**Product**
A suction-side automatic pool cleaner for home pools. It works on the suction of the pool's own pump and sends the dirt up a hose to the pool's filter.

**Who needs it and why**
Owners of pools up to 3 m deep who now vacuum by hand. We sell it as a kit under our own brand, and it is built for us under contract. Owners set it up and look after it from a leaflet.

**What it must do**
- Clean floors and walls, and turn away from walls and steps
- Travel at least 5 m a minute
- Swallow grit up to 6 mm, and leaves
- Not wind up its hose
- Come back to its working position if it rolls over, and stay standing with the pump off

**What it connects to**
- Pool pump of 370 W or more. The kit's regulator gives the cleaner 63 litres a minute
- Suction peaks of up to 0.8 bar at the cleaner
- Corrugated 38 mm pool hose in 1 m sections, with a soft push-on cuff of 38 mm bore, 30 mm deep

**Limits**
- Without hose: 680 mm long, 520 mm wide, 460 mm high
- Without hose: 1.8 kg dry
- Hauled out by the hose, full of water: 60 N along the hose

**Environment**
- Chlorinated water and full sun
- Must not scratch vinyl liners, tiles or paint

**Care**
- Worn parts changed and blockages cleared by hand, without tools

**Volume**
- 50,000 a year

---

**What 63 litres a minute can do**

The only supply is water: 1.05 litres a second, with suction up to 0.8 bar. It has to move the cleaner, hold it to a wall and carry the dirt, all through one passage. The outside loads are small: 60 N along the hose and 0.3 bar of water pressure at 3 m. Grit, leaves, chlorine and sun will decide the life.

**A drive without gears**

A turbine with gears would steer well, but leaves wrap round its blades and grit reaches its bearings. A hinged flapper is simpler, but in a 27 mm bore it leaves about 13 mm on each side, where a twig can jam it.

I choose a rubber tube that pinches itself shut. Its bore is 27 mm, flattened at the waist to 34 x 9.5 mm, about 280 mm². There the water runs at 1,050/280 = 3.75 m/s, against 1.8 m/s in the round bore. The pressure drops by ½ x 1,000 x (3.75² - 1.83²) = 5.4 kPa. I estimate that 3.3 kPa shuts the waist, so the margin is thin if the widening behind it loses much. The water in the 367 mm inner pipe helps: it carries 1,000 x 0.00105 x 0.367 = 0.39 N s, and pulls the lips shut as it runs on. The stop jolts the cleaner toward its hose.

To reopen, suction must reach the outside of the rubber. The inner pipe therefore stands in a wider outer pipe. The gap between them, about 140 mm² at its tightest, joins the hose to the chamber round the rubber. The waist then blows out nearly round and lets leaves through.

The rubber is high-tear silicone of 50 Shore A, with 2 mm lips and 2.8 mm folds. The folds are well rounded, because a sharp fold would split.

**A tube at 45 degrees**

The pipes reach 520 mm along the tube from the flange. At 60 degrees to the floor the tip would stand 33 + 450 + 9 = 492 mm high, over the limit of 460. At 30 degrees the cleaner would be 235 + 450 + 9 = 694 mm long, over 680. At 45 degrees it is 616 mm long and 414 mm high, and each jolt lifts as much as it pushes.

**Holding on to floor and wall**

A soft disc of 470 mm spreads the suction. It touches the floor at a radius of 186 mm, so every 100 Pa under it presses with 0.109 m² x 100 = 11 N. The sheet is 3 mm of TPU. At 6 mm it would add 0.42 kg and put the cleaner over 1.8 kg. Thirty-six fins lean out past the edge, meet a wall before the edge does and lift the edge onto it.

The disc turns freely in a groove of the foot, with 0.5 mm of play a side. The foot is TPU too and stands on eight wear pads. Between the pads are arches 8 mm high, at least (7 x 15 + 39) x 8 = 1,150 mm² in all, twice the area of the bore.

**Turning away from steps**

A wheel of 340 mm turns on the neck of the nut. Its lowest point leads the disc by 100 mm, at 128 mm above the floor. A fixed hoop would rub and stay where it touched; a free wheel rolls along the wall. It is HDPE, so that it springs aside.

**Float above, ballast below**

Ballast alone could right the cleaner, but it would need about 180 g under water, and without a float some 0.3 kg would then hang on the wall. I share the work. A 70 mm float lifts about 1.25 N at 102 mm above the tube's axis, and the steel weight in its barrel pulls 0.5 N at 101 mm below. That gives 0.18 N m with the tube level and 0.13 N m at 45 degrees. The whole then weighs an estimated 40 g under water.

**The swivel**

The outer pipe turns with the hose, between two washers under the hand nut. Suction draws it down onto a PTFE washer: 0.08 N/mm² x π x 20² = 100 N at the peak. With a friction of 0.07 the drag is 100 x 0.07 x 0.020 = 0.14 N m. That is slightly more than the righting moment at 45 degrees, so the swivel sticks at each peak and turns between them, when the suction is far lower.

An acetal washer takes the hose's pull. At 60 N it bears on about 420 mm², or 0.14 MPa. The three turns of the nut's thread see about as little.

**Materials and moulds**

At 50,000 a year every plastic and rubber piece that isn't bought earns an injection mould.

- The body is ABS with a wall of 3.4 mm round the chamber. At 0.8 bar the hoop stress is 0.08 x 32.3/3.4 = 0.8 MPa. Float loop, bow and weight barrel are moulded with it, all in its middle plane, where the mould parts.
- Float and outer pipe are ABS. The float's halves and the weight's cap are solvent welded.
- Inlet plate, locator and thrust washer are acetal, for the clips and the sliding.
- Nut and collar are PP. Their threads are 1 mm deep and tapered, so they strip off the core.
- The inner pipe and the ring that clamps the rubber on it are PP.

Grades that the sun reaches are UV-stabilised, and the acetal is a copolymer for the chlorine. The weight is sawn from 18 mm bar and zinc plated. Hose, a 56 x 2 mm EPDM O-ring and the PTFE washer are bought. There are no cables.

**Assembly, and a new diaphragm without tools**

The weight goes into its barrel and is capped. The float's halves are welded through their loop. Then come locator with O-ring, PTFE washer, outer pipe, thrust washer, nut, wheel and collar, all from the hose end.

Inlet plate, diaphragm, ring and inner pipe are joined on the bench into a cassette. It goes in from the foot until two clips catch. Foot and disc are stretched on last, and the hose is pushed over four barbs.

To change the diaphragm, the owner peels off foot and disc together, pinches the clips with about 4 N each and draws the cassette out. Hose, nut and wheel stay on.

**Check against the brief**

- **Size:** met, 616 x 470 x 414 mm against 680 x 520 x 460 mm.
- **Mass:** met by estimate, 1.5 kg without hose against 1.8 kg.
- **Speed:** to be tested. Six beats a second of 17 mm would give 6.1 m a minute; both figures are estimates. Five beats would give 5.1 m, hardly over the 5 m needed; the waist's gap or wall may have to change.
- **Grit of 6 mm:** to be tested. From the arches inward the way is at least 8 mm. Under the disc there is 6.5 mm at the middle of the innermost holes, but the hub's play takes up to 0.2 mm of that and the suction bends the sheet down, so there and farther out a grain may have to lift the soft disc. With the pads worn by 2 mm the arches are only 6 mm high, and the 6.5 mm shrink to about 4.6 mm, so arches and hub must be raised or the foot changed sooner.
- **Leaves:** to be tested. Those too large for the disc's 12 mm holes must get in under its edge, and the inner pipe narrows to 22.5 mm at its middle, where its two cores meet. If leaves stay outside, the disc needs larger holes.
- **Walls, and turning away from steps:** to be tested. The wheel leads at steps, but at a wall higher than the pipe's tip the pipe's tip and the hose on it touch first, at least 46 mm ahead of the wheel. To draw level with the tip, the wheel must be about 130 mm larger or sit 65 mm farther up the tube; the soft hose beyond the tip must still bend aside.
- **Hose not wound up:** the swivel turns endlessly; its drag at the peaks is to be tested.
- **Righting:** to be tested. With the pump off the swivel is hardly loaded, and the 0.13 N m have only the hose's stiffness and the cleaner's small weight against them; with the pump on, the swivel sticks at each peak. If that keeps it down, float and weight must grow.
- **Standing with the pump off:** not shown. The 40 g bear about 39 mm ahead of the foot's middle, inside the pads, but an error of 3% in the 1.5 kg could float it. The pieces must be weighed and the ballast trimmed to suit.
- **Depth of 3 m:** met. The float's narrowest ring carries 115 N on about 340 mm², or 0.3 MPa, and the weight's cap sees 1.24 x 0.03 x 14²/2² = 1.8 MPa.
- **Suction of 0.8 bar:** met for the body at 0.8 MPa and the outer pipe at 0.08 x 20/1.7 = 0.9 MPa, as ABS yields at about 40 MPa. The inlet plate's bending is still to be worked out. The diaphragm's life is to be tested: I estimate 40% stretch inside the folds at each beat, and cracks grow from about 50%. This is the weakest spot; early cracks would call for thinner folds.
- **60 N on the hose:** met from the pipe's flange to the body. The grip of the soft cuff on the barbs is to be tested; should it slip, they must be higher.
- **Hose fit:** met; the taper runs from 38.6 to 37.5 mm over 30 mm, and its barbs of 39.2 to 38.7 mm stretch the 38 mm bore.
- **Chlorine and sun:** open until the chosen grades have been aged in both. The TPU must be a polyether type, as polyester ones break down in water.
- **No scratches:** met in the working position, where TPU touches the floor, and the TPU fins, the HDPE wheel and the soft hose touch the walls. If the cleaner rolls over, its ABS float and ribs touch too; to be tested.
- **Care without tools:** met in the layout, as nothing needs a tool. Pushing the pipe into a new diaphragm takes an estimated 50 N, to be tested with owners.
- **Volume:** met with one mould for each moulded piece; even at three minutes a shot, 50,000 take 2,500 hours.

design.py (build123d, millimetres) builds the pieces and their assembly, and ends with product, the parts list, where each made piece names the folder of its shop programs. Its other words: bodies: what moves as one, the first standing still; joins: how the copies of a body hold; joints: a tree, each at 0 in the pose drawn; holds_by: the pair that keeps a setting, or hand, or load; flexible: thin and springy; stops: copies that meet at the end of a range; rolls: how it runs on the floor; order: each copy with the way it comes from, and how far; show: about six seconds of the product at work; comes_out: pulls right out; along: threaded on before the wire is fixed; limbs: a latch, tab or flap that bends as part of its piece; yearly: how many are made in a year; spec: the ratings, loads, sizes and flows of such a product; lead: screwed in along its way. Part 1 of 2:

FILE: design.py
"""Suction-side pool cleaner with a pinch diaphragm, a finned disc and a deflector wheel."""
import math

from build123d import *


DRAFT = 1                   # on faces that a mould half leaves
CORE_DRAFT = 0.55           # on long cores
FLAT_DRAFT = 0.7            # on the flange's faces and in the swivel's bore
FLANK = 3                   # on soft pieces and the wheel, and on faces that side slides form
PLAY = 0.25                 # a side, on running fits
SNUG = 0.1                  # a side, on locating fits
END_PLAY = 0.5              # along an axis, where several pieces' tolerances add up
LEAD_IN = 0.6
BREAK = 0.3                 # lead-in on thin walls
SINK = 1                    # how far a feature reaches into the wall that it stands on

# The tube leans toward the hose. Stations (_AT) are measured along it from the middle of the body's flange;
# _XZ are places in the middle plane, from the middle of the foot on the floor.
TILT = 45
FLANGE_TOP, FLANGE_T = 33, 4

# Foot pad
RIM = [(76, 31), (31, 68), (-29, 67), (-72, 37)]            # corners of one side of the octagon
RIM_OPENING = [(62, 24), (27, 55), (-16, 55), (-60, 29)]
RIM_BOTTOM, RIM_TOP, RIM_EDGE, RIM_CORNER = 26, 35, 2.5, 6
FLANGE = [(72.5, 0), (72, 29), (30, 64.5), (-28, 63.5), (-68, 35), (-68.5, 0)]     # under the rim's lip
NECK_R, NECK_WALL = 57, 2.6
GROOVE_R, GROOVE_BOTTOM, GROOVE_TOP = 51, 8, 12             # the disc's bearing
SOLE_R, THROAT_R = 61, 48
PADS, PAD_PITCH, PAD_D, PAD_H, PAD_SLOPE = 8, 42, 26, 5.5, 2    # wear pads
ARCH_W, REAR_ARCH_W = 15, 39                                # intakes between the pads, as high as the groove's bottom
TAB_R, TAB_T, TAB_W, TAB_TOP = 69, 3.4, 25, 28.5
NOSE_X = -54                                                # ahead of this the rim is only its lip
LEDGES = [(14, [(-40, 38), (-61, 34), (-67, 16)]), (20, [(-46, 30), (-61, 28), (-66, 12)])]     # height, corners
LEDGE_T = 2.6
RELIEF_Y, RELIEF_Z, RELIEF_W, RELIEF_H = 44, 19, 9, 5       # windows that keep the foot from sticking

# Finned disc
DISC_D, DISC_T = 470, 3
HUB_R, HUB_RING_R, HUB_STEP = 58, 73, 2                     # a raised ring round the foot
HUB_LAND = 1.5                                              # the straight part of its bore
CROWN_Z, SKIRT_R = 7, 186                                   # a shallow cone from that ring to where it lies on the floor
NOTCH_R, NOTCH_W, NOTCH_CORNER, TOOTH_R, TOOTH_TIP = 195, 14, 6, 211, 5
FINS, FIN_ROOT_R, FIN_T, FIN_TIP_R, FIN_TIP_Z = 36, 177, 3, 5.5, 25.5
SPIRALS = 6
DISC_HOLES = [(83, 22, 12), (96, 0, 11), (112, -20, 9), (130, -37, 8), (147, -51, 7), (164, -63, 6), (177, -76, 5)]     # radius, angle, diameter
SWIRL = [(86, 45), (100, 25), (118, 6), (137, -13), (157, -30), (176, -45)]     # radius, angle
SWIRL_R, SWIRL_H = 0.7, 0.5

# Body
BODY_R, BODY_WALL, ROOT_FILLET = 32.3, 3.4, 2.5             # at the seat; the tube narrows upward with its core
SEAT_AT, SEAT_R = 41, 30                                    # step for the inlet plate
FLARE_AT, FLARE_L, FLARE_H = 242, 6, 0.4                    # where it swells to the thread
BODY_END_AT, SOCKET_R = 266, 30                             # takes the locator
BEAD_H, RING_BEAD_AT, RING_BEAD_R = 1.2, 42, 2
RIB_T, RIB_FLARE, WEB_T, WEB_W, WEB_FOOT_Z = 3.2, 18, 3.6, 8.5, 82
FLOAT_XZ, LOOP_FRONT, LOOP_REAR = (-43, 221), 226, 8        # the band leaves the ball at these angles
FRONT_RIB_XZ, REAR_RIB_XZ = (-44, 50), (-34, 66)
FLOAT_RIB_W, FLOAT_TIP_W, FLOAT_REACH = 20, 8, 145
GUSSET_XZ = [(-10, 134), (-22, 88), (-5, 84)]
BOW_XZ = [(-43, 162), (-140, 148), (-202, 77)]              # one arc from the float's rib across the tube to the weight
STAY_XZ = [(-112, 155), (-155, 124), (-175, 78)]
BOW_AT, BOW_W, BOW_TIP_W, BOW_REACH = 170, 16, 38, 122
LEAF, LEAF_H = [(-2, 169), (5, 167), (13, 105), (-17, 100)], 0.7    # raised leaf on each flank: height over the axis, station
WEIGHT_XZ, BARREL_R, BARREL_L, BARREL_WALL, BARREL_EDGE = (-188, 78), 16.5, 42, 2.5, 1
LUG_W, LUG_END_AT, WINDOW_AT, WINDOW_L = 21, -20.5, -16.5, 5.5      # lugs under the flange take the inlet plate's clips
KEY_W, KEY_NOSE, KEY_L = 14, 2, 6.5                         # wedges under the seat turn the clips into line from 11 degrees aside

# Moulded trapezoidal threads, shallow and tapered so that the nuts strip off their cores
THREAD_DEPTH, THREAD_PLAY, THREAD_TAPER, THREAD_ANGLE, THREAD_GAP = 1, 0.2, 1.5, 30, 0.03
NUT_THREAD, NUT_PITCH, NUT_TURNS, NUT_THREAD_AT = 68, 4, 3, 251.5
COLLAR_THREAD, COLLAR_PITCH, COLLAR_TURNS, COLLAR_THREAD_AT = 46, 3, 2, 314.2

# Float and weight: about 130 g of lift above the tube and 50 g of ballast under water below it right the cleaner with 0.2 N m.
# Under water it weighs about 40 g, which bear within the foot's pads, so that it stands with the pump off.
FLOAT_D = 70
FLOAT_WALL, FLOAT_GROOVE, FLOAT_LAP, FLOAT_SPIGOT_T = 3.5, 2, 4, 1.8
WEIGHT_D, WEIGHT_L = 18, 37
WEIGHT_RIBS, WEIGHT_RIB_T, WEIGHT_RIB_L = 4, 1.6, 28        # they centre it in the barrel
CAP_T, CAP_SPIGOT = 2, 3

# Inlet plate
PLATE_H, PLATE_T, MOUTH_R, MOUTH_L = 8, 2.4, 18, 12
CLIP_W, CLIP_T, BARB, BARB_LAND, BARB_L, FINGER_L = 12, 3.5, 1.5, 1, 4, 12      # about 4 N on each tail frees the plate
STRUT_R, STRUT_T, STRUT_W, FORK_L, FORK_FLARE = 22.2, 4, 22, 6, 3       # at the struts' roots; their forks take the inner pipe's ears

# Diaphragm, high-tear silicone of 50 Shore A, and its retaining ring. The waist's gap, width and wall set the beat
DIAPHRAGM_AT, DIAPHRAGM_L, DIAPHRAGM_BORE, INLET_WALL, OUTLET_WALL, WAIST_GAP = 25, 145, 27, 2.9, 2.7, 9.5
INLET_FLANGE_R, INLET_FLANGE_T, INLET_L, OUTLET_L, BELL, SHOULDER = 22, 4, 22, 23, 2, 0.5
WAIST = [(42, 29, 20, 0, 2.8, 2.8),                         # along it, clear width, clear gap, how blunt, wall of the lips, wall of the folds
         (62, 31, 11.5, 0.3, 2.6, 2.8),
         (82, 34, WAIST_GAP, 0.45, 2, 2.8),
         (102, 34, 14.5, 0.15, 2, 2.8)]
LIP_W, LIP_FROM, LIP_TO, LIP_ROOT = 22, 44, 88, 6.5
SEAL_RIBS, SEAL_RIB_R = 3, 1.1                              # the plate squeezes wall and rib by 13%
STIFFENERS, STIFFENER_PITCH, STIFFENER_T, STIFFENER_FROM, STIFFENER_NOSE = 5, 5, 2, 94, 10
STRETCH, SQUEEZE = 0.3, 0.05                                # a side: the outlet over the pipe, the ring into the outlet; 11% of the wall
RING_W, RING_T, RING_LIP = 5, 2, 4

# Inner pipe
INNER_D, INNER_WALL, INNER_END_AT = 29, 1.5, 517
SPIGOT_L, SPIGOT_BEAD, SPIGOT_NOSE, RIDGE_R, RIDGE_T = 20, 0.3, 6, 16.5, 3.5
EAR_AT, EAR_R, EAR_L, EAR_T, STOP_R, STOP_L = 171, 27.2, 18, 2.4, 21, 11
PIPS, PIP_AT, PIP_LAND, PIP_RAMP = 4, 504, 4, 6

# Pipe locator and its seal
LOCATOR_R, LOCATOR_T, LOCATOR_SKIRT, LOCATOR_WALL, LOCATOR_BORE_R, BEARING_R = 32.6, 2.5, 10, 3, 17, 21
FUNNEL_R, FUNNEL_L = 28, 15
ORING_BORE, ORING_CORD, ORING_GROOVE, ORING_SQUEEZE = 56, 2, 2.8, 0.4

# Outer pipe
PIPE_D, PIPE_WALL, PIPE_END_AT = 40, 1.7, 520
TAPER_AT, PIPE_TIP_D = 450, 37.5                            # 1 degree a side: 38.6 at the mouth of a 38 mm (1 1/2 inch) pool hose's cuff
SERRATIONS, SERRATION_AT, SERRATION_L, SERRATION_H = 4, 494, 4, 0.4     # barbs of 39.2 to 38.7, which bite into the cuff
SWIVEL_R, SWIVEL_T, WASHER_T = 24, 3, 2                     # flange and thrust washer
SEAL_BORE, SEAL_D, SEAL_T = 37, 47, 1                       # PTFE washer under the flange, in the sizes of DIN 988

# Hand nut and wheel collar: PP, where a mould with an unscrewing core would take ABS
NUT_AT, GRIP_R, GRIP_END_AT, CONE_R, CONE_AT, NUT_NECK_R, NUT_NECK_AT = 247, 38.5, 266, 36, 269, 25, 288
FLUTES, FLUTE_R, FLUTE_DEPTH = 20, 7, 1.6
CLAMP_R, THRUST_AT, JOURNAL_D = 31, 283, 46.5
COLLAR_AT, COLLAR_R, COLLAR_H, COLLAR_WALL, DIMPLES, DIMPLE_DEPTH = 311, 29.5, 13, 2.2, 16, 1
SLEEVE_T, TIGHT = 1.4, 0.04                                 # the collar's threaded sleeve, and how far its top is drawn onto the neck

# Deflector wheel
WHEEL_AT, WHEEL_D, WHEEL_T, WHEEL_HUB_R, WHEEL_HUB_H, WHEEL_TURN = 304, 340, 5, 28, 6.5, 12
HOOP_W, INNER_HOOP_R, INNER_HOOP_W, HOOP_EDGE = 9, 101, 8, 2.5
SPOKES, SPOKE_W, SPOKE_T, SPOKE_ROOT_W, SPOKE_ROOT_R, SPOKE_RIB_W, SPOKE_RIB_H = 6, 5, 4.2, 8, 68, 4, 6
FORK, POCKET_R, POCKET_IN, POCKET_DEPTH = 9, 3.3, 2.5, 3.5

# Hose: ten 1 m sections of 38 mm pool hose lead to the skimmer. The kit's clip-on weight trims them, and its regulator, a sprung bypass
# at the skimmer, sets the flow and feeds the pump while the waist is shut. Only the cleaner's end of the first section is drawn
HOSE_AT, HOSE_L, HOSE_BORE, HOSE_D, HOSE_ROOT_D, HOSE_PITCH = 490, 450, 38, 45, 40.5, 5.25
CUFF_L, CUFF_WALL, CUFF_NECK, CUFF_BAND_R, CUFF_BAND_L, CUFF_EDGE, CUFF_LIP = 30, 1.4, 8, 25.5, 15, 2, 0.6
HOSE_STRAIGHT, HOSE_BEND, HOSE_BEND_R = 43, 10, 600

# At work: five to six beats a second, each a step toward the hose, which makes up to 6 m a minute
BEATS_A_SECOND, STEP = 6, 17

# Worked out from the sizes above
TUBE = Pos(0, 0, FLANGE_TOP) * Rot(0, TILT - 90, 0)
FLOOR = TUBE.inverse()
FLOAT = Pos(FLOAT_XZ[0], 0, FLOAT_XZ[1])
BARREL = Pos(WEIGHT_XZ[0], 0, WEIGHT_XZ[1]) * Rot(-90, 0, 0)
BARREL_FLOOR = BARREL_L / 2 - CAP_T - END_PLAY - WEIGHT_L
CROWN_R = HUB_RING_R + HUB_STEP
FLOAT_R = FLOAT_D / 2
FLOAT_GROOVE_R = FLOAT_R - FLOAT_GROOVE
FLOAT_GAP = WEB_T / 2
PLATE_AT = SEAT_AT - PLATE_H
MOUTH_FROM = DIAPHRAGM_AT + INLET_FLANGE_T - PLATE_AT
BARB_Z = WINDOW_AT + PLAY - PLATE_AT
LIP_SHUT = math.degrees(math.atan(WAIST_GAP / 2 / (LIP_TO - LIP_FROM)))
OUTLET_R = INNER_D / 2 + OUTLET_WALL
RING_AT = DIAPHRAGM_AT + DIAPHRAGM_L - RING_LIP - RING_W
INNER_AT = DIAPHRAGM_AT + DIAPHRAGM_L - SPIGOT_L
INNER_L = INNER_END_AT - INNER_AT
CLAMP_AT = BODY_END_AT + LOCATOR_T
ORING_AT = BODY_END_AT - LOCATOR_SKIRT / 2
FUNNEL_AT = BODY_END_AT - LOCATOR_SKIRT
WASHER_AT = THRUST_AT - END_PLAY - WASHER_T
PIPE_AT = WASHER_AT - SWIVEL_T
SEAL_AT = PIPE_AT - SEAL_T
PIPE_L = PIPE_END_AT - PIPE_AT
COLLAR_DEEP = COLLAR_H - COLLAR_WALL
NUT_END_AT = COLLAR_AT + COLLAR_DEEP + TIGHT
FIN_TIP = (DISC_D / 2 - FIN_TIP_R, FIN_TIP_Z)
BEND_L = math.radians(HOSE_BEND) * HOSE_BEND_R
LOW = (Align.CENTER, Align.CENTER, Align.MIN)


def lean(length, angle=DRAFT):
    return length * math.tan(math.radians(angle))


def polar(radius, angle, centre=(0, 0)):
    return centre[0] + radius * math.cos(math.radians(angle)), centre[1] + radius * math.sin(math.radians(angle))


def tangent_point(point, centre, radius, side):
    dx, dy = point[0] - centre[0], point[1] - centre[1]
    return polar(radius, math.degrees(math.atan2(dy, dx) + side * math.acos(radius / math.hypot(dx, dy))), centre)


def both_sides(corners):
    return [*corners, *((x, -y) for x, y in reversed(corners) if y)]


def outline(points, plane=Plane.XZ):
    """A closed polygon; on XZ it is the half section (radius, height) of a round piece."""
    area = sum(a[0] * b[1] - a[1] * b[0] for a, b in zip(points, [*points[1:], points[0]]))
    return plane * Face(Wire.make_polygon(points if area > 0 else points[::-1]))


def to_axis(profile):
    """The half section of all that lies inside a profile."""
    return outline([(0, profile[0][1]), *profile, (0, profile[-1][1])])


def on_tube(at, turn=0):
    return TUBE * Pos(0, 0, at) * Rot(0, 0, turn)


def body_radius(at):
    return BODY_R - lean(at - SEAT_AT, CORE_DRAFT)


def seat_radius(at):
    return SEAT_R + lean(SEAT_AT - at, CORE_DRAFT)


def chamber_radius(at):
    return body_radius(at) - BODY_WALL


def funnel_at(radius):
    """The station at which the locator's funnel has narrowed to a radius."""
    return FUNNEL_AT + FUNNEL_L * (FUNNEL_R - radius) / (FUNNEL_R - LOCATOR_BORE_R)


def pipe_radius(at):
    return (PIPE_D - (PIPE_D - PIPE_TIP_D) * max(at - TAPER_AT, 0) / (PIPE_END_AT - TAPER_AT)) / 2


def pipe_bore(at):
    return PIPE_D / 2 - PIPE_WALL - lean(at - PIPE_AT, CORE_DRAFT)


def crest_radius(major, along):
    """Of an outside thread, so far along from its start."""
    return major / 2 - lean(along, THREAD_TAPER)


def nut_crest(at):
    return crest_radius(NUT_THREAD, at - NUT_THREAD_AT)


def collar_crest(at):
    return crest_radius(COLLAR_THREAD, at - COLLAR_THREAD_AT)


def thread(major, pitch, turns, start, inside=False):
    """The ridge of a right-handed thread. An inside one lies under its mate, on the flank that bears."""
    middle, half = crest_radius(major, pitch * turns / 2) - THREAD_DEPTH / 2, pitch / 4 - SNUG
    z, out = (start - 2 * half - THREAD_GAP, -1) if inside else (start, 1)
    with BuildPart() as half_turn:
        reach = THREAD_DEPTH / 2 + BREAK
        flank = [(middle + out * rise, half - lean(rise, THREAD_ANGLE)) for rise in (-reach - THREAD_PLAY, reach)]
        sweep(outline(both_sides(flank)), Edge.make_helix(pitch, pitch / 2, middle), is_frenet=True)
    with BuildPart() as ridge:
        with Locations(*(Pos(0, 0, z + k * pitch / 2) * Rot(0, 0, 180 * k) for k in range(2 * turns))):
            add(half_turn.part)
        depth = THREAD_DEPTH - THREAD_PLAY if inside else 0
        crest = [(crest_radius(major, along) - depth, start + along) for along in (-2 * pitch, (turns + 1) * pitch)]
        revolve(to_axis(crest), Axis.Z, mode=Mode.SUBTRACT if inside else Mode.INTERSECT)
    return ridge.part


# ---------------------------------------------------------------- disc and foot

def disc_top(radius):
    return DISC_T + CROWN_Z * max(SKIRT_R - radius, 0) / (SKIRT_R - CROWN_R)


FIN_HEEL = tangent_point((TOOTH_R, 0), FIN_TIP, FIN_TIP_R, 1)
DISC_UNDERSIDE = [(GROOVE_R + 2 * PLAY, GROOVE_BOTTOM + PLAY), (HUB_RING_R - HUB_STEP, GROOVE_BOTTOM + PLAY), (CROWN_R, CROWN_Z), (SKIRT_R, 0), (TOOTH_R, 0)]


def fin():
    """It leans out over the disc's edge, meets a wall first and lifts the edge onto it."""
    root = (FIN_ROOT_R, disc_top(FIN_ROOT_R) - SINK)
    crest = tangent_point(root, FIN_TIP, FIN_TIP_R, -1)
    top = FIN_TIP_Z + 2 * FIN_TIP_R
    with BuildPart() as blade:
        with BuildSketch(Plane.XZ):
            with BuildLine():
                Polyline(crest, root, (SKIRT_R, SINK), (TOOTH_R, 0), FIN_HEEL)
                RadiusArc(FIN_HEEL, crest, -FIN_TIP_R)
            make_face()
        revolve(axis=Axis.Z)
        section = both_sides([(-SINK, FIN_T / 2), (top, FIN_T / 2 - lean(top))])
        extrude(outline([(y, z) for z, y in section], Plane.YZ), DISC_D, mode=Mode.INTERSECT)
    return blade.part


def swirl():
    """A fine raised line between two rows of holes."""
    with BuildPart() as line:
        with BuildLine():
            path = Spline(*((*polar(r, a), disc_top(r) + SWIRL_H - SWIRL_R) for r, a in SWIRL))
        with BuildSketch(Plane(path @ 0, x_dir=(0, 0, -1), z_dir=path % 0)):
            Circle(SWIRL_R)
        sweep()
    return line.part


def make_disc():
    """The suction holds it to the floor; its hub turns in the foot's groove."""
    hub_top = GROOVE_TOP - PLAY
    bore, hub_bottom = DISC_UNDERSIDE[0]
    edge_r = TOOTH_R + DISC_T * (FIN_HEEL[0] - TOOTH_R) / FIN_HEEL[1]
    line, blade = swirl(), fin()
    with BuildPart() as disc:
        revolve(outline([*DISC_UNDERSIDE, (edge_r, DISC_T), (SKIRT_R, DISC_T), (CROWN_R, disc_top(CROWN_R)),
                         (HUB_RING_R, hub_bottom + DISC_T), (HUB_R, hub_top), (bore + BREAK, hub_top), (bore, hub_bottom + HUB_LAND)]), Axis.Z)
        # Scallops between the fins let the edge fold up a wall
        with BuildSketch() as scallop:
            mouth_r = edge_r + SINK
            Polygon(*both_sides([(mouth_r, lean(mouth_r, 180 / FINS) - TOOTH_TIP / 2), (NOTCH_R, NOTCH_W / 2)]), align=None)
            fillet(scallop.vertices().group_by(Axis.X)[0], NOTCH_CORNER)
        notch = extrude(amount=GROOVE_TOP, both=True, mode=Mode.PRIVATE)
        with PolarLocations(0, FINS, 180 / FINS):
            add(notch, mode=Mode.SUBTRACT)
        # Holes in spiral rows keep a film of water under the disc, and let seeds and grit in to the foot
        with BuildSketch():
            for radius, angle, d in DISC_HOLES:
                with PolarLocations(radius, SPIRALS, angle):
                    Circle(d / 2)
        extrude(amount=GROOVE_TOP, mode=Mode.SUBTRACT)
        with PolarLocations(0, SPIRALS):
            add(line)
        with PolarLocations(0, FINS):
            add(blade)
    return disc.part


def flange():
    """The body's octagonal flange, thinning toward both sides for draft; it is also the room under the foot's lip."""
    reach = max(y for x, y in RIM)
    thin, bottom = lean(reach, FLAT_DRAFT), FLANGE_TOP - FLANGE_T
    with BuildPart() as plate:
        with BuildSketch(Plane.YZ) as section:
            Polygon((reach, FLANGE_TOP - thin), (0, FLANGE_TOP), (-reach, FLANGE_TOP - thin),
                    (-reach, bottom + thin), (0, bottom), (reach, bottom + thin), align=None)
            fillet(section.vertices().sort_by(Axis.Y)[-1], 2 * reach)
        extrude(amount=2 * reach, both=True)
        extrude(outline(both_sides(FLANGE), Plane.XY), RIM_TOP, mode=Mode.INTERSECT)
    return plate.part


def rim_underside(radius):
    return RIM_BOTTOM + lean(radius - NECK_R, FLANK)


def foot_hollow():
    """Throat, flange pocket and the opening in the lip."""
    inner, shelf = NECK_R - NECK_WALL, GROOVE_TOP + NECK_WALL
    with BuildPart() as room:
        revolve(to_axis([(THROAT_R + BREAK, PAD_H), (THROAT_R, GROOVE_BOTTOM), (THROAT_R + BREAK, shelf - SINK), (inner - BREAK, shelf + SINK),
                         (inner, FLANGE_TOP - FLANGE_T / 2)]), Axis.Z)
        add(flange())
        extrude(outline(both_sides(RIM_OPENING), Plane.XY.offset(FLANGE_TOP - SINK)), RIM_TOP, taper=-FLANK)
    return room.part


def nose_gap():
    """The opening under the front of the lip."""
    far, low, high = -2 * NECK_R, RIM_BOTTOM - SINK, FLANGE_TOP - SINK
    with BuildPart() as gap:
        extrude(outline([(NOSE_X, low), (NOSE_X, high), (far, high + lean(NECK_R)), (far, low)]), 2 * NECK_R, both=True)
        Cylinder(NECK_R, RIM_TOP, align=LOW, mode=Mode.SUBTRACT)
    return gap.part


SOLE = [(SOLE_R, PAD_H), (SOLE_R, GROOVE_BOTTOM - lean(SOLE_R - GROOVE_R, FLANK)), (GROOVE_R, GROOVE_BOTTOM)]
FIRST_PAD = 180 - (PADS - 1) * PAD_PITCH / 2


def arches():
    """The intakes through the sole: one between each two pads, and a wide one at the rear"""
    places = [(REAR_ARCH_W, 0), *((ARCH_W, FIRST_PAD + (k + 0.5) * PAD_PITCH) for k in range(PADS - 1))]
    flare = lean(GROOVE_BOTTOM - PAD_H, FLANK)
    with BuildPart() as ways:
        for width, angle in places:
            section = both_sides([(PAD_H, width / 2 + flare), (GROOVE_BOTTOM, width / 2)])
            extrude(outline([(y, z) for z, y in section], Rot(0, 0, angle) * Plane.YZ.offset(THROAT_R - ARCH_W).location), SOLE_R)
    return ways.part


def make_foot_pad():
    """The wearing piece: its soft lip is worked over the body's flange, and the disc is stretched over its sole."""
    with BuildPart() as foot:
        # Rim
        extrude(outline(both_sides(RIM), Plane.XY.offset(RIM_BOTTOM)), RIM_TOP - RIM_BOTTOM, taper=FLANK)
        fillet(foot.edges().group_by(Axis.Z)[1], RIM_CORNER)
        fillet(foot.edges().group_by(Axis.Z)[-1], RIM_EDGE)
        revolve(outline([(NECK_R, RIM_BOTTOM), (2 * NECK_R, rim_underside(2 * NECK_R)), (2 * NECK_R, 0), (NECK_R, 0)]), Axis.Z, mode=Mode.SUBTRACT)
        add(nose_gap(), mode=Mode.SUBTRACT)
        # Sole, the disc's groove and the neck
        revolve(to_axis([*SOLE, (GROOVE_R, GROOVE_TOP), (NECK_R, GROOVE_TOP + lean(NECK_R - GROOVE_R, FLANK)), (NECK_R, RIM_BOTTOM)]), Axis.Z)
        # Water and dirt come in between the wear pads, under arches that stay 6 mm high when the pads are worn by 2
        add(arches(), mode=Mode.SUBTRACT)
        with BuildPart():
            with PolarLocations(SOLE_R - PAD_SLOPE / 2, PADS, FIRST_PAD, PADS * PAD_PITCH):
                Cone(PAD_D / 2 - PAD_SLOPE, PAD_D / 2, PAD_H, align=LOW)
            revolve(to_axis([(SOLE_R - PAD_SLOPE, 0), (SOLE_R, PAD_H)]), Axis.Z, mode=Mode.INTERSECT)
        # A tab at each side and two ledges in front keep the disc from riding up
        with BuildPart():
            revolve(outline([(NECK_R, GROOVE_TOP - LEAD_IN), (TAB_R, GROOVE_TOP), (TAB_R, rim_underside(TAB_R)),
                             (TAB_R - SINK, TAB_TOP), (NECK_R, TAB_TOP)]), Axis.Z)
            with BuildSketch():
                inner, half = TAB_R - TAB_T, TAB_W / 2
                Polygon((-half, inner + lean(half)), (0, inner), (half, inner + lean(half)), (half, 2 * TAB_R), (-half, 2 * TAB_R), align=None)
                mirror(about=Plane.XZ)
            extrude(amount=RIM_TOP, mode=Mode.INTERSECT)
        for height, corners in LEDGES:
            root, tip = corners[0][0], corners[-1][0]
            thin = lean(root - tip)
            with BuildPart():
                extrude(outline(both_sides(corners), Plane.XY), RIM_TOP)
                extrude(outline([(root, height - thin), (tip, height), (tip, height + LEDGE_T - thin), (root, height + LEDGE_T)]),
                        NECK_R, both=True, mode=Mode.INTERSECT)
        add(foot_hollow(), mode=Mode.SUBTRACT)
        with BuildSketch(Plane.YZ):
            with Locations((RELIEF_Y, RELIEF_Z), (-RELIEF_Y, RELIEF_Z)):
                Rectangle(RELIEF_W, RELIEF_H)
        extrude(amount=-NECK_R, taper=-DRAFT, mode=Mode.SUBTRACT)
    return foot.part


# ---------------------------------------------------------------- body, float and weight

def rib(path):
    """A band along a path in the middle plane, wider than the tube and thinning outward for draft."""
    reach = BODY_R + 2 * BEAD_H
    edge = RIB_T / 2 - lean(reach, CORE_DRAFT)
    with BuildPart() as band:
        sweep(outline(both_sides([(reach, edge), (0, RIB_T / 2), (-reach, edge)]), Plane(path @ 0, x_dir=(0, 1, 0), z_dir=path % 0)), path)
    return band.part


def rib_envelope(at):
    """Seen along the tube: a low bead round it, flaring into the float's ribs above and the weight's below."""
    with BuildPart() as envelope:
        with BuildSketch() as end_view:
            Circle(body_radius(at) + BEAD_H)
            Polygon(*both_sides([(FLOAT_REACH, FLOAT_TIP_W / 2), (0, FLOAT_RIB_W / 2), (0, BOW_W / 2), (-BOW_REACH, BOW_TIP_W / 2)]), align=None)
            fillet(end_view.vertices().filter_by(lambda v: abs(v.X) < 2 * BODY_R and abs(v.Y) > SINK), RIB_FLARE)
        extrude(amount=BODY_END_AT)
    return envelope.part.moved(TUBE)


def arc(points):
    with BuildLine(Plane.XZ) as line:
        ThreePointArc(*points)
    return line.wire()


def float_loop(plane):
    """The line of the band that rises from the tube, runs over the float and comes back."""
    r = FLOAT_R + PLAY + RIB_T / 2
    front, rear = polar(r, LOOP_FRONT, FLOAT_XZ), polar(r, LOOP_REAR, FLOAT_XZ)
    with BuildLine(plane) as loop:
        TangentArc(front, FRONT_RIB_XZ, tangent=polar(1, LOOP_FRONT + 90))
        ThreePointArc(front, polar(r, 90, FLOAT_XZ), rear)
        TangentArc(rear, REAR_RIB_XZ, tangent=polar(1, LOOP_REAR - 90))
    return loop.wire()


def outriggers():
    """Float loop, bow, stay and weight barrel, as they stand over the floor."""
    end = BARREL_L / 2
    end_r = BARREL_R - lean(end)
    with BuildPart() as barrel:
        revolve(to_axis([(end_r - BARREL_EDGE, -end), (end_r, BARREL_EDGE - end), (BARREL_R, 0), (end_r, end - CAP_T)]), Axis.Z)
    with BuildPart() as frame:
        with BuildPart():
            for edge in float_loop(Plane.XZ).edges():
                add(rib(edge))
            add(rib_envelope(SEAT_AT), mode=Mode.INTERSECT)
        with BuildPart():
            add([rib(arc(BOW_XZ)), rib(arc(STAY_XZ))])
            add(rib_envelope(BOW_AT), mode=Mode.INTERSECT)
        # A web inside the loop stiffens it and runs in the float's groove
        with BuildSketch(Plane.XZ):
            with BuildLine():
                add(float_loop(Plane.XY))
                Line(FRONT_RIB_XZ, REAR_RIB_XZ)
            inside = make_face()
            Polygon(*GUSSET_XZ, align=None)
            with BuildSketch(mode=Mode.SUBTRACT):
                add(inside)
                Rectangle(4 * FLOAT_D, 2 * (WEB_FOOT_Z + WEB_W), mode=Mode.SUBTRACT)
                offset(amount=-WEB_W, kind=Kind.INTERSECTION)
            with Locations(FLOAT_XZ):
                Circle(FLOAT_GROOVE_R + PLAY, mode=Mode.SUBTRACT)
            Rectangle(4 * FLOAT_D, 2 * WEB_FOOT_Z, mode=Mode.SUBTRACT)
        extrude(amount=WEB_T / 2, both=True)
        add(barrel.part.moved(BARREL))
    return frame.part


def barrel_radius(at):
    return BARREL_R - BARREL_WALL - lean(BARREL_L / 2 - at, CORE_DRAFT)


def barrel_bore():
    """Open toward the far side, with ribs round the weight"""
    step = BARREL_FLOOR + WEIGHT_RIB_L
    with BuildPart() as room:
        revolve(to_axis([*((barrel_radius(at) - SNUG, at) for at in (BARREL_FLOOR, step)), *((barrel_radius(at), at) for at in (step, BARREL_L / 2))]), Axis.Z)
        with BuildSketch(Plane.XY.offset(BARREL_FLOOR)):
            with PolarLocations(WEIGHT_D / 2 + SNUG, WEIGHT_RIBS, 180 / WEIGHT_RIBS):
                Rectangle(BARREL_R, WEIGHT_RIB_T, align=(Align.MIN, Align.CENTER))
        extrude(amount=WEIGHT_RIB_L, taper=CORE_DRAFT, mode=Mode.SUBTRACT)
    return room.part.moved(FLOOR * BARREL)


def keys(play=0):
    """Two wedges under the seat; with play, their notches in the inlet plate"""
    nose, face = SEAT_AT - KEY_L - 2 * play, chamber_radius(SEAT_AT) + SNUG - play
    with BuildPart() as wedges:
        revolve(outline([(face + lean(KEY_L, CORE_DRAFT), nose), (SEAT_R + SINK, nose), (SEAT_R + SINK, SEAT_AT), (face, SEAT_AT)]), Axis.Z)
        side = both_sides([(nose, KEY_NOSE / 2), (SEAT_AT, KEY_W / 2 + 2 * play)])
        extrude(outline([(y, z) for z, y in side], Plane.YZ), BODY_R, both=True, mode=Mode.INTERSECT)
    return wedges.part


BORE_WAIST = (chamber_radius(FLARE_AT + SINK), FLARE_AT + SINK)
LOWER_BORE = [(seat_radius(-2 * SEAT_R), -2 * SEAT_R), (SEAT_R, SEAT_AT), (chamber_radius(SEAT_AT), SEAT_AT), BORE_WAIST]
UPPER_BORE = [BORE_WAIST, (SOCKET_R - lean(BODY_END_AT - FLARE_AT - FLARE_L, CORE_DRAFT), FLARE_AT + FLARE_L),
              (SOCKET_R, BODY_END_AT - 2 * LEAD_IN), (SOCKET_R + LEAD_IN, BODY_END_AT)]


def at_tube_root(edge):
    middle = edge @ 0.5
    return abs(math.hypot(middle.X, middle.Y) - body_radius(middle.Z)) < SNUG and abs((TUBE * Pos(middle)).position.Z - FLANGE_TOP) < SINK


def make_body():
    """Built along its tube. Its bore is the chamber round the diaphragm."""
    low, flared = LOWER_BORE[0][1], FLARE_AT + FLARE_L
    first, last = (nut_crest(at) - THREAD_DEPTH for at in (flared, BODY_END_AT - LEAD_IN))
    with BuildPart() as body:
        revolve(to_axis([(body_radius(low), low), (body_radius(FLARE_AT), FLARE_AT), (first + FLARE_H, flared - FLARE_L / 2),
                         (first + FLARE_H, flared - LEAD_IN), (first, flared), (last, BODY_END_AT - LEAD_IN), (last - BREAK, BODY_END_AT)]), Axis.Z)
        # The tube ends in the flange, all but two lugs
        with BuildPart(mode=Mode.SUBTRACT):
            with Locations(FLOOR * Pos(0, 0, FLANGE_TOP - FLANGE_T / 2)):
                Box(8 * BODY_R, 8 * BODY_R, 4 * BODY_R, align=(Align.CENTER, Align.CENTER, Align.MAX))
            with Locations((0, 0, LUG_END_AT)):
                Box(LUG_W, 4 * BODY_R, SEAT_AT - LUG_END_AT, align=LOW, mode=Mode.SUBTRACT)
        add(flange().moved(FLOOR))
        fillet(body.edges().filter_by(at_tube_root), ROOT_FILLET)
        # Ring bead, leaves, ribs and thread
        with Locations((0, 0, RING_BEAD_AT)):
            Torus(BODY_R + BEAD_H + BREAK - RING_BEAD_R, RING_BEAD_R)
        with BuildPart():
            top, tip = LEAF[0][1], LEAF[-1][1]
            revolve(to_axis([(body_radius(tip) - SNUG, tip), (body_radius(top) + LEAF_H, top)]), Axis.Z)
            extrude(outline(LEAF), 2 * BODY_R, both=True, mode=Mode.INTERSECT)
        add(outriggers().moved(FLOOR))
        add(thread(NUT_THREAD, NUT_PITCH, NUT_TURNS, NUT_THREAD_AT))
        # Windows for the clips, the bores and the keys
        with Locations((0, 0, WINDOW_AT)):
            Box(CLIP_W + 4 * PLAY, 4 * BODY_R, WINDOW_L, align=LOW, mode=Mode.SUBTRACT)
        revolve(to_axis([*LOWER_BORE, *UPPER_BORE[1:]]), Axis.Z, mode=Mode.SUBTRACT)
        add(barrel_bore(), mode=Mode.SUBTRACT)
        add(keys())
    return body.part


def float_dome(mouth_r):
    """Half section of one half of the float, from its rim to its pole."""
    with BuildSketch(Plane.XZ) as dome:
        Circle(FLOAT_R)
        with BuildSketch(mode=Mode.SUBTRACT):
            Circle(FLOAT_R - FLOAT_WALL)
            Polygon((0, FLOAT_GAP), (mouth_r, FLOAT_GAP), (mouth_r - lean(FLOAT_R), FLOAT_R), (0, FLOAT_R), align=None, mode=Mode.INTERSECT)
        with Locations((0, FLOAT_GAP)):
            Rectangle(FLOAT_D, FLOAT_D, align=(Align.MIN, Align.MIN), mode=Mode.INTERSECT)
    return dome.sketch


def make_float_shell():
    """Its spigot passes through the loop's web and is welded into the lid."""
    inner, end = FLOAT_GROOVE_R - FLOAT_SPIGOT_T, -FLOAT_GAP - FLOAT_LAP
    tip = FLOAT_GROOVE_R - lean(FLOAT_GAP - end)
    with BuildPart() as shell:
        revolve(float_dome(inner), Axis.Z)
        revolve(outline([(inner, FLOAT_GAP), (FLOAT_GROOVE_R, FLOAT_GAP), (tip, end + BREAK), (tip - BREAK, end),
                         (inner + lean(FLOAT_GAP - end), end)]), Axis.Z)
    return shell.part


def make_float_lid():
    """The far half of the float, with the socket of the welded lap."""
    with BuildPart() as lid:
        revolve(float_dome(FLOAT_GROOVE_R - FLOAT_SPIGOT_T / 2), Axis.Z)
        revolve(to_axis([(FLOAT_GROOVE_R + BREAK, FLOAT_GAP), (FLOAT_GROOVE_R, FLOAT_GAP + BREAK),
                         (FLOAT_GROOVE_R - lean(FLOAT_LAP), FLOAT_GAP + FLOAT_LAP)]), Axis.Z, mode=Mode.SUBTRACT)
    return lid.part


def make_weight():
    """Steel ballast, sealed in the barrel"""
    with BuildPart() as weight:
        Cylinder(WEIGHT_D / 2, WEIGHT_L, align=LOW)
    return weight.part


def make_weight_cap():
    """Welded onto the barrel; it stops short of the weight by the saw's tolerance"""
    r, spigot = BARREL_R - lean(BARREL_L / 2), barrel_radius(BARREL_L / 2 - CAP_T - CAP_SPIGOT)
    with BuildPart() as cap:
        revolve(to_axis([(spigot - CAP_T, 0), (spigot - CAP_T + lean(CAP_SPIGOT, FLANK), -CAP_SPIGOT), (spigot - LEAD_IN, -CAP_SPIGOT),
                         (spigot, LEAD_IN - CAP_SPIGOT), (spigot, 0), (r, 0), (r, CAP_T - BARREL_EDGE), (r - BARREL_EDGE, CAP_T)]), Axis.Z)
    return cap.part


# ---------------------------------------------------------------- pulse valve
# The water speeds up in the diaphragm's waist and draws the lips in. As they throttle it, the column in the inner pipe runs on and pulls
# them shut, and the inflow stops with a jolt. The hose's suction then reaches the chamber through the gap between the two pipes, and
# blows the waist out nearly round, which lets leaves through.
# Plate, diaphragm, ring and inner pipe are one cassette: with the foot peeled off and two clips pinched, it draws straight out.

def clip_side(down_to):
    """A clip seen from the side, from the plate down to a height."""
    return [(x, z) for z, x in both_sides([(z, CLIP_W / 2 + lean(z - BARB_Z, CORE_DRAFT)) for z in (down_to, 0)])]


def plate_radius(z):
    return seat_radius(PLATE_AT + z) - SNUG


def struts():
    """They hold the inner pipe at the diaphragm's length, and keep it from twisting the rubber."""
    floor = EAR_AT - PLATE_AT
    top, slot = floor + FORK_L, EAR_T / 2 + PLAY
    thin = lean(top - PLATE_T, CORE_DRAFT)
    half = [(PLATE_T, STRUT_W / 2), (top, STRUT_W / 2 - thin), (top, slot + FORK_FLARE), (top - FORK_FLARE, slot + SNUG), (floor, slot)]
    with BuildPart() as pair:
        revolve(outline([(STRUT_R, PLATE_T), (STRUT_R + STRUT_T, PLATE_T), (STRUT_R + STRUT_T - thin, top), (STRUT_R + thin, top)]), Axis.Z)
        extrude(outline([(y, z) for z, y in both_sides(half)], Plane.YZ), SEAT_R, both=True, mode=Mode.INTERSECT)
    return pair.part


def make_inlet_plate():
    """The cassette's frame, which closes the chamber round the diaphragm's inlet. Two clips hold it in the body's lugs,
    and reach past them for the fingers"""
    mouth_to, boss, rim, foot = MOUTH_FROM + MOUTH_L, MOUTH_R + PLATE_T, plate_radius(PLATE_H), plate_radius(BARB_Z)
    taper, end = lean(MOUTH_L), BARB_Z - FINGER_L
    with BuildPart() as plate:
        revolve(outline([(MOUTH_R + SINK, MOUTH_FROM), (boss - taper, MOUTH_FROM), (boss, 0), (plate_radius(0), 0),
                         (rim, PLATE_H - LEAD_IN), (rim - BREAK, PLATE_H), (SEAT_R - PLATE_T, PLATE_H), (SEAT_R - PLATE_T - taper, PLATE_T),
                         (boss, PLATE_T), (boss - taper, mouth_to), (MOUTH_R - taper / 2, mouth_to), (MOUTH_R + taper / 2, MOUTH_FROM + 2 * SINK)]), Axis.Z)
        with Locations((0, 0, -PLATE_AT)):
            add(keys(SNUG), mode=Mode.SUBTRACT)
        with BuildPart():
            revolve(outline([(plate_radius(0), 0), (plate_radius(BARB_Z + BARB_L), BARB_Z + BARB_L), (foot + BARB, BARB_Z + BARB_LAND),
                             (foot + BARB, BARB_Z), (foot, BARB_Z), (foot - lean(FINGER_L), end), (foot - CLIP_T + lean(FINGER_L), end),
                             (foot - CLIP_T, BARB_Z), (foot - CLIP_T + lean(BARB_Z, CORE_DRAFT), 0)]), Axis.Z)
            extrude(outline(clip_side(end)), 2 * SEAT_R, both=True, mode=Mode.INTERSECT)
        add(struts())
    return plate.part


def oval(width, gap, blunt):
    """Points round an ellipse that is filled out toward its ends: flat lips, and well rounded folds that don't split as they flex."""
    return [(x * width / 2, y * gap / 2 * (1 + blunt * x * x)) for x, y in (polar(1, a) for a in range(0, 360, 15))]


def waist(out):
    """The flattened middle of the diaphragm, so far out through its wall: 0 is the bore and 1 the outside."""
    rows = [(INLET_L, DIAPHRAGM_BORE, DIAPHRAGM_BORE, 0, INLET_WALL, INLET_WALL), *WAIST,
            (DIAPHRAGM_L - OUTLET_L, DIAPHRAGM_BORE, DIAPHRAGM_BORE, 0, OUTLET_WALL, OUTLET_WALL)]
    with BuildPart() as middle:
        for z, width, gap, blunt, wall, fold in rows:
            width, gap = width + 2 * fold * out, gap + 2 * wall * out
            with BuildSketch(Plane.XY.offset(z)):
                if width > gap:
                    with BuildLine():
                        Spline(*oval(width, gap, blunt), periodic=True)
                    make_face()
                else:
                    Circle(width / 2)
        loft()
    return middle.part


def diaphragm_bore():
    r, socket, stop = DIAPHRAGM_BORE / 2, INNER_D / 2 - STRETCH, DIAPHRAGM_L - SPIGOT_L
    with BuildPart() as bore:
        revolve(to_axis([(r + BELL, 0), (r, 1.5 * BELL), (r, INLET_L)]), Axis.Z)
        add(waist(0))
        revolve(to_axis([(r, DIAPHRAGM_L - OUTLET_L), (r, stop), (socket, stop), (socket, DIAPHRAGM_L - BELL), (socket + BELL / 2, DIAPHRAGM_L)]), Axis.Z)
    return bore.part


def make_diaphragm():
    """A rubber tube with round ends and a flat waist. The suction seats its flange on the plate"""
    inlet, r, last = MOUTH_R - 2 * PLAY, DIAPHRAGM_BORE / 2 + OUTLET_WALL, DIAPHRAGM_L - OUTLET_L
    groove, lip = RING_AT - DIAPHRAGM_AT, OUTLET_R + SHOULDER
    with BuildPart() as diaphragm:
        # Inlet: flange and sealing ribs
        revolve(to_axis([(INLET_FLANGE_R - BELL, 0), (INLET_FLANGE_R, BELL), (INLET_FLANGE_R, INLET_FLANGE_T), (inlet, INLET_FLANGE_T),
                         (inlet, INLET_FLANGE_T + MOUTH_L), (DIAPHRAGM_BORE / 2 + INLET_WALL, INLET_L)]), Axis.Z)
        with Locations(*((0, 0, INLET_FLANGE_T + MOUTH_L * (k + 1) / (SEAL_RIBS + 1)) for k in range(SEAL_RIBS))):
            Torus(inlet + SNUG, SEAL_RIB_R)
        add(waist(1))
        # Outlet, with the groove for the retaining ring
        revolve(to_axis([(r, last), (lip, last + RING_W), (lip, groove), (OUTLET_R, groove), (OUTLET_R, groove + RING_W), (lip, groove + RING_W),
                         (lip, DIAPHRAGM_L - BELL), (OUTLET_R, DIAPHRAGM_L)]), Axis.Z)
        # Short ribs keep the outlet side from folding into the pipe
        for k in range(STIFFENERS):
            x = (k - STIFFENERS // 2) * STIFFENER_PITCH
            high = math.sqrt(r * r - x * x)
            side = [(STIFFENER_FROM, high / 3), (STIFFENER_FROM + STIFFENER_NOSE, high), (last - SINK, high - SINK / 2)]
            extrude(outline([(y, z) for z, y in both_sides(side)], Plane.YZ.offset(x)), STIFFENER_T / 2, both=True)
        add(diaphragm_bore(), mode=Mode.SUBTRACT)
    return diaphragm.part


def make_retaining_ring():
    """Keeps the rubber from lifting over the spigot's bead; the pipe goes in through it with about 50 N"""
    r, taper = OUTLET_R - SQUEEZE, lean(RING_W)
    with BuildPart() as ring:
        revolve(outline([(r + LEAD_IN, 0), (r + RING_T + taper, 0), (r + RING_T, RING_W), (r + LEAD_IN, RING_W),
                         (r, RING_W - LEAD_IN), (r + taper, LEAD_IN)]), Axis.Z)
    return ring.part


INNER_BORE = [(INNER_D / 2 - INNER_WALL - lean(min(z, INNER_L - z), CORE_DRAFT), z) for z in (0, INNER_L / 2, INNER_L)]


def blades(edge, count):
    """Ribs round the inner pipe, from the corners (radius, station) of their edge."""
    with BuildPart() as ribs:
        blade = extrude(outline([(r, at - INNER_AT) for r, at in edge]), EAR_T / 2, both=True, mode=Mode.PRIVATE)
        with PolarLocations(0, count):
            add(blade)
    return ribs.part


def make_inner_pipe():
    """Carries the main flow from the diaphragm to the hose"""
    r, root = INNER_D / 2, INNER_D / 2 - SINK
    with BuildPart() as pipe:
        revolve(outline([*INNER_BORE[::-1], (r - LEAD_IN, 0), (r + SPIGOT_BEAD, SPIGOT_NOSE), (r, SPIGOT_NOSE + SINK), (r, SPIGOT_L),
                         (RIDGE_R, SPIGOT_L), (RIDGE_R, SPIGOT_L + RIDGE_T / 3), (r, SPIGOT_L + RIDGE_T),
                         (r, INNER_L - LEAD_IN), (r - BREAK, INNER_L)]), Axis.Z)
        # It is held endwise between two ears, which sit in the struts' forks, and two stops under the locator's funnel
        add(blades([(root, EAR_AT), (EAR_R, EAR_AT), (EAR_R, EAR_AT + FORK_L), (root, EAR_AT + EAR_L)], 2))
        heel, toe = (funnel_at(radius) - 2 * END_PLAY for radius in (STOP_R, root))
        add(blades([(root, heel - STOP_L), (STOP_R, heel - PIP_LAND), (STOP_R, heel), (root, toe)], 2))
        # Ramped pips centre it in the locator and in the outer pipe, and keep the gap round it open; the upper ones clear the locator's bore
        for at, bore in ((SEAL_AT - PIP_LAND, LOCATOR_BORE_R), (PIP_AT, pipe_bore(PIP_AT + PIP_LAND))):
            add(blades([(root, at - PIP_RAMP), (bore - PLAY, at), (bore - PLAY, at + PIP_LAND), (root, at + PIP_LAND + PIP_RAMP)], PIPS))
    return pipe.part


def make_pipe_locator():
    """Clamped on the body's end. Its funnel finds the inner pipe's tip, whichever way round that comes, and its top carries the swivel"""
    skirt, root, bore = SOCKET_R - 2 * SNUG, SOCKET_R - ORING_CORD + ORING_SQUEEZE, LOCATOR_BORE_R
    low, high = (ORING_AT - BODY_END_AT + side * ORING_GROOVE / 2 for side in (-1, 1))
    seat, spigot, taper = SEAL_AT - BODY_END_AT, SEAL_BORE / 2 - PLAY, lean(LOCATOR_SKIRT)
    back = [(r, funnel_at(r - LOCATOR_WALL) - BODY_END_AT) for r in (skirt - LOCATOR_WALL - 2 * SINK, BEARING_R)]
    with BuildPart() as locator:
        revolve(outline([(bore + SNUG, FUNNEL_L - LOCATOR_SKIRT), (FUNNEL_R, -LOCATOR_SKIRT), (skirt - LEAD_IN, -LOCATOR_SKIRT),
                         (skirt, LEAD_IN - LOCATOR_SKIRT), (skirt, low), (root, low), (root, high), (skirt, high), (skirt, 0), (LOCATOR_R, 0), (LOCATOR_R, LOCATOR_T),
                         (skirt - LOCATOR_WALL, LOCATOR_T), (skirt - LOCATOR_WALL - taper, back[0][1]), *back, (BEARING_R - taper, seat),
                         (spigot, seat), (spigot - SNUG, seat + SEAL_T), (bore + BREAK, seat + SEAL_T), (bore, seat + SEAL_T - BREAK)]), Axis.Z)
    return locator.part


def make_o_ring():
    """Seals the top of the chamber"""
    with BuildPart() as ring:
        Torus((ORING_BORE + ORING_CORD) / 2, ORING_CORD / 2)
    return ring.part


# ---------------------------------------------------------------- swivel, wheel and hose

PIPE_BORE = [(pipe_bore(PIPE_AT) + LEAD_IN, 0), (pipe_bore(PIPE_AT + PIPE_WALL), PIPE_WALL), (pipe_bore(PIPE_END_AT), PIPE_L)]


def make_outer_pipe():
    """Turns with the hose. Its flange runs in the nut, between the seal washer and the thrust washer."""
    r = PIPE_D / 2
    tooth = [(0, 0), (SERRATION_H, SNUG), (0, SERRATION_L)]
    stations = [(rise, SERRATION_AT + k * (SERRATION_L + SINK) + along) for k in range(SERRATIONS) for rise, along in tooth]
    teeth = [(pipe_radius(at) + rise, at - PIPE_AT) for rise, at in stations]
    with BuildPart() as pipe:
        revolve(outline([*PIPE_BORE[::-1], (SWIVEL_R, 0), (SWIVEL_R, SWIVEL_T - lean(SWIVEL_R - r, FLANK)), (r, SWIVEL_T), (r, TAPER_AT - PIPE_AT),
                         *teeth, (pipe_radius(PIPE_END_AT - LEAD_IN), PIPE_L - LEAD_IN), (PIPE_TIP_D / 2 - LEAD_IN, PIPE_L)]), Axis.Z)
    return pipe.part


def make_thrust_washer():
    """Takes the hose's pull. Its underside is dished to the draft of the pipe's flange"""
    bore, rim = PIPE_D / 2 + PLAY, SWIVEL_R
    with BuildPart() as washer:
        revolve(outline([*((r, -lean(r - PIPE_D / 2, FLANK)) for r in (bore, rim)), (rim, WASHER_T), (bore, WASHER_T)]), Axis.Z)
    return washer.part


def make_seal_washer():
    """The suction draws the swivel onto it, with 40 N in the mean and 100 N at a beat's peak. It seals there, takes the wear,
    and drags with 0.06 to 0.16 N m."""
    with BuildPart() as washer:
        with BuildSketch():
            Circle(SEAL_D / 2)
            Circle(SEAL_BORE / 2, mode=Mode.SUBTRACT)
        extrude(amount=SEAL_T)
    return washer.part


def from_nut(profile):
    return [(r, at - NUT_AT) for r, at in profile]


SWIVEL_BORE = PIPE_D / 2 + PLAY + lean(NUT_END_AT - THRUST_AT, FLAT_DRAFT)
NUT_BORE = from_nut([(nut_crest(NUT_AT) + LEAD_IN, NUT_AT), *((nut_crest(at) + THREAD_PLAY, at) for at in (NUT_AT + LEAD_IN, BODY_END_AT)),
                     (LOCATOR_R + PLAY, CLAMP_AT - LOCATOR_T / 2), (LOCATOR_R + 2 * SNUG, CLAMP_AT), (CLAMP_R, CLAMP_AT), (CLAMP_R - SNUG, CLAMP_AT + SINK),
                     (SWIVEL_R + PLAY + SNUG / 2, PIPE_AT + SWIVEL_T / 2), (SWIVEL_R + PLAY, THRUST_AT), (SWIVEL_BORE + BREAK, THRUST_AT),
                     (SWIVEL_BORE, THRUST_AT + LEAD_IN), (PIPE_D / 2 + PLAY, NUT_END_AT)])

def make_hand_nut():
    """Screws onto the body, clamps the locator and traps the swivel; its neck is the wheel's journal."""
    journal, flute_l = JOURNAL_D / 2, CONE_AT - NUT_AT + SINK
    first, last = (collar_crest(at) - THREAD_DEPTH for at in (COLLAR_AT, NUT_END_AT - LEAD_IN))
    outside = from_nut([(GRIP_R, NUT_AT), (GRIP_R - lean(GRIP_END_AT - NUT_AT), GRIP_END_AT), (CONE_R, CONE_AT), (NUT_NECK_R, NUT_NECK_AT),
                        (NUT_NECK_R - lean(WHEEL_AT - NUT_NECK_AT), WHEEL_AT), (journal, WHEEL_AT), (journal, COLLAR_AT - LEAD_IN),
                        (first, COLLAR_AT), (last, NUT_END_AT - LEAD_IN), (last - BREAK, NUT_END_AT)])
    with BuildPart() as nut:
        revolve(outline([*NUT_BORE[::-1], *outside]), Axis.Z)
        with PolarLocations(GRIP_R - FLUTE_DEPTH + FLUTE_R, FLUTES, 180 / FLUTES):
            Cone(FLUTE_R, FLUTE_R + lean(flute_l), flute_l, align=LOW, mode=Mode.SUBTRACT)
        add(thread(NUT_THREAD, NUT_PITCH, NUT_TURNS, NUT_THREAD_AT - NUT_AT, inside=True))
        add(thread(COLLAR_THREAD, COLLAR_PITCH, COLLAR_TURNS, COLLAR_THREAD_AT - NUT_AT))
    return nut.part


def make_wheel_collar():
    """Screws down tight on the end of the nut's neck, which leaves the wheel its end play."""
    mouth, end = (collar_crest(COLLAR_AT + z) + THREAD_PLAY for z in (BREAK, COLLAR_DEEP))
    sleeve, skirt, bore = mouth + SLEEVE_T, COLLAR_R - COLLAR_WALL, PIPE_D / 2 + 2 * PLAY
    with BuildPart() as collar:
        revolve(outline([(bore, COLLAR_H), (bore + SNUG, COLLAR_DEEP), (end, COLLAR_DEEP), (mouth, BREAK), (mouth + BREAK, 0), (sleeve, 0),
                         (sleeve + lean(COLLAR_DEEP), COLLAR_DEEP), (skirt - lean(COLLAR_DEEP, FLANK), COLLAR_DEEP), (skirt, 0),
                         (COLLAR_R, 0), (COLLAR_R - lean(COLLAR_H), COLLAR_H)]), Axis.Z)
        fillet(collar.edges().group_by(Axis.Z)[-1].sort_by(SortBy.LENGTH)[-1], COLLAR_WALL)
        with PolarLocations(COLLAR_R + FLUTE_R + SNUG, DIMPLES, 180 / DIMPLES):
            Cone(FLUTE_R, FLUTE_R + DIMPLE_DEPTH, COLLAR_H, align=LOW, mode=Mode.SUBTRACT)
        add(thread(COLLAR_THREAD, COLLAR_PITCH, COLLAR_TURNS, COLLAR_THREAD_AT - COLLAR_AT, inside=True))
    return collar.part


HOOPS = [(INNER_HOOP_R - INNER_HOOP_W / 2, INNER_HOOP_W), (WHEEL_D / 2 - HOOP_W, HOOP_W)]      # inside radius, width


def hoop(inner, width, height, edge):
    slope = lean(height, FLANK)
    with BuildSketch(Plane.XZ) as ring:
        Polygon((inner, 0), (inner + width, 0), (inner + width - slope, height), (inner + slope, height), align=None)
        fillet(ring.vertices().group_by(Axis.Y)[-1], edge)
    return ring.sketch


def spoke():
    """Wide and ribbed at the hub, and flared into each hoop."""
    start, half, root = WHEEL_HUB_R - 2 * SINK, SPOKE_W / 2, SPOKE_ROOT_W / 2
    side = [(start, root + SINK), (start + FORK, root), (SPOKE_ROOT_R - half, root), (SPOKE_ROOT_R + half, half)]
    for inner, width in HOOPS:
        side += [(inner - FORK, half), (inner + SINK, half + FORK / 2), (inner + width / 2, half + FORK / 2), (inner + width / 2 + SINK, half)]
    with BuildPart() as arm:
        extrude(outline(both_sides(side[:-1]), Plane.XY), SPOKE_T, taper=FLANK)
        extrude(outline(both_sides([(start, SPOKE_RIB_W / 2), (SPOKE_ROOT_R, SPOKE_RIB_W / 2)]), Plane.XY), SPOKE_RIB_H, taper=FLANK)
    return arm.part


def make_deflector_wheel():
    """Rolls along steps and walls and turns the cleaner away from them; it springs aside under a knock."""
    bore, arm = JOURNAL_D / 2 + PLAY, spoke()
    with BuildPart() as wheel:
        revolve(hoop(bore, WHEEL_HUB_R - bore, WHEEL_HUB_H, LEAD_IN), Axis.Z)
        for inner, width in HOOPS:
            revolve(hoop(inner, width, WHEEL_T, HOOP_EDGE), Axis.Z)
        with PolarLocations(0, SPOKES):
            add(arm)
        # A three-cornered pocket cores out each place where a spoke meets a hoop
        with BuildSketch(Plane.XY.offset(WHEEL_T)):
            for inner, width in HOOPS:
                with PolarLocations(inner + POCKET_IN, SPOKES):
                    RegularPolygon(POCKET_R, 3, rotation=180)
        extrude(amount=-POCKET_DEPTH, taper=FLANK, mode=Mode.SUBTRACT)
    return wheel.part


def along_hose(length):
    """The place so far past the start of the hose's bend."""
    turn = min(length, BEND_L) / HOSE_BEND_R
    bend = Pos(HOSE_BEND_R * (1 - math.cos(turn)), 0, HOSE_STRAIGHT + HOSE_BEND_R * math.sin(turn)) * Rot(0, math.degrees(turn), 0)
    return bend * Pos(0, 0, max(length - BEND_L, 0))


def corrugation(z, root):
    return [(r, z + HOSE_PITCH * part) for r, part in ((root, 0.1), (HOSE_D / 2, 0.3), (HOSE_D / 2, 0.7), (root, 0.9))]


def make_hose():
    """Its soft cuff, of the hose's own 38 mm bore, is stretched over the pipe's barbs. The bore is drawn smooth"""
    bore, root = HOSE_BORE / 2, HOSE_ROOT_D / 2
    run, in_bend = HOSE_L - HOSE_STRAIGHT - BEND_L, round(BEND_L / HOSE_PITCH)
    with BuildPart() as ring:
        revolve(outline(corrugation(0, root - BREAK)), Axis.Z)
    with BuildPart() as straight:
        ridges = [point for k in range(int(run / HOSE_PITCH)) for point in corrugation(k * HOSE_PITCH, root)]
        revolve(outline([(bore, 0), (root, 0), *ridges, (root, run), (bore, run)]), Axis.Z)
    with BuildPart() as hose:
        mouth, band = bore + CUFF_WALL, CUFF_L - CUFF_EDGE
        ridges = [point for k in (2, 1) for point in corrugation(HOSE_STRAIGHT - k * HOSE_PITCH, root)]
        with BuildSketch(Plane.XZ) as cuff:
            Polygon((bore, HOSE_STRAIGHT), (bore, CUFF_EDGE), (bore + CUFF_LIP, 0), (mouth + CUFF_LIP, 0), (mouth, CUFF_EDGE), (root + CUFF_WALL, CUFF_NECK),
                    (CUFF_BAND_R, band - CUFF_BAND_L), (CUFF_BAND_R, band), (root, CUFF_L + CUFF_EDGE), *ridges, (root, HOSE_STRAIGHT), align=None)
            fillet(cuff.vertices().filter_by_position(Axis.Y, CUFF_NECK, band), 2 * CUFF_EDGE)
        revolve(axis=Axis.Z)
        with BuildSketch(Plane.XY.offset(HOSE_STRAIGHT)):
            Circle(root)
            Circle(bore, mode=Mode.SUBTRACT)
        revolve(axis=Axis((HOSE_BEND_R, 0, HOSE_STRAIGHT), (0, 1, 0)), revolution_arc=HOSE_BEND)
        with Locations(*(along_hose(k * BEND_L / in_bend) for k in range(in_bend))):
            add(ring.part)
        with Locations(along_hose(BEND_L)):
            add(straight.part)
    return hose.part


DIAPHRAGM = on_tube(DIAPHRAGM_AT, 90)

if __name__ == "__main__":
    assembly = Compound(children=[
        TUBE * make_body(),  # Body-1
        FLOAT * Rot(90, 0, 0) * make_float_shell(),  # Float shell-1
        FLOAT * Rot(-90, 0, 0) * make_float_lid(),  # Float lid-1
        BARREL * Pos(0, 0, BARREL_FLOOR) * make_weight(),  # Weight-1
        BARREL * Pos(0, 0, BARREL_L / 2 - CAP_T) * make_weight_cap(),  # Weight cap-1
        on_tube(PLATE_AT) * make_inlet_plate(),  # Inlet plate-1
        DIAPHRAGM * make_diaphragm(),  # Diaphragm-1
        on_tube(RING_AT) * make_retaining_ring(),  # Retaining ring-1
        on_tube(INNER_AT) * make_inner_pipe(),  # Inner pipe-1
        on_tube(BODY_END_AT) * make_pipe_locator(),  # Pipe locator-1
        on_tube(ORING_AT) * make_o_ring(),  # O-ring-1
        on_tube(SEAL_AT) * make_seal_washer(),  # Seal washer-1
        on_tube(PIPE_AT) * make_outer_pipe(),  # Outer pipe-1
        on_tube(WASHER_AT) * make_thrust_washer(),  # Thrust washer-1
        on_tube(NUT_AT) * make_hand_nut(),  # Hand nut-1
        on_tube(WHEEL_AT, WHEEL_TURN) * make_deflector_wheel(),  # Deflector wheel-1
        on_tube(COLLAR_AT) * make_wheel_collar(),  # Wheel collar-1
        Pos(0, 0, 0) * make_foot_pad(),  # Foot pad-1
        Pos(0, 0, 0) * make_disc(),  # Disc-1
        on_tube(HOSE_AT) * make_hose(),  # Hose-1
    ])
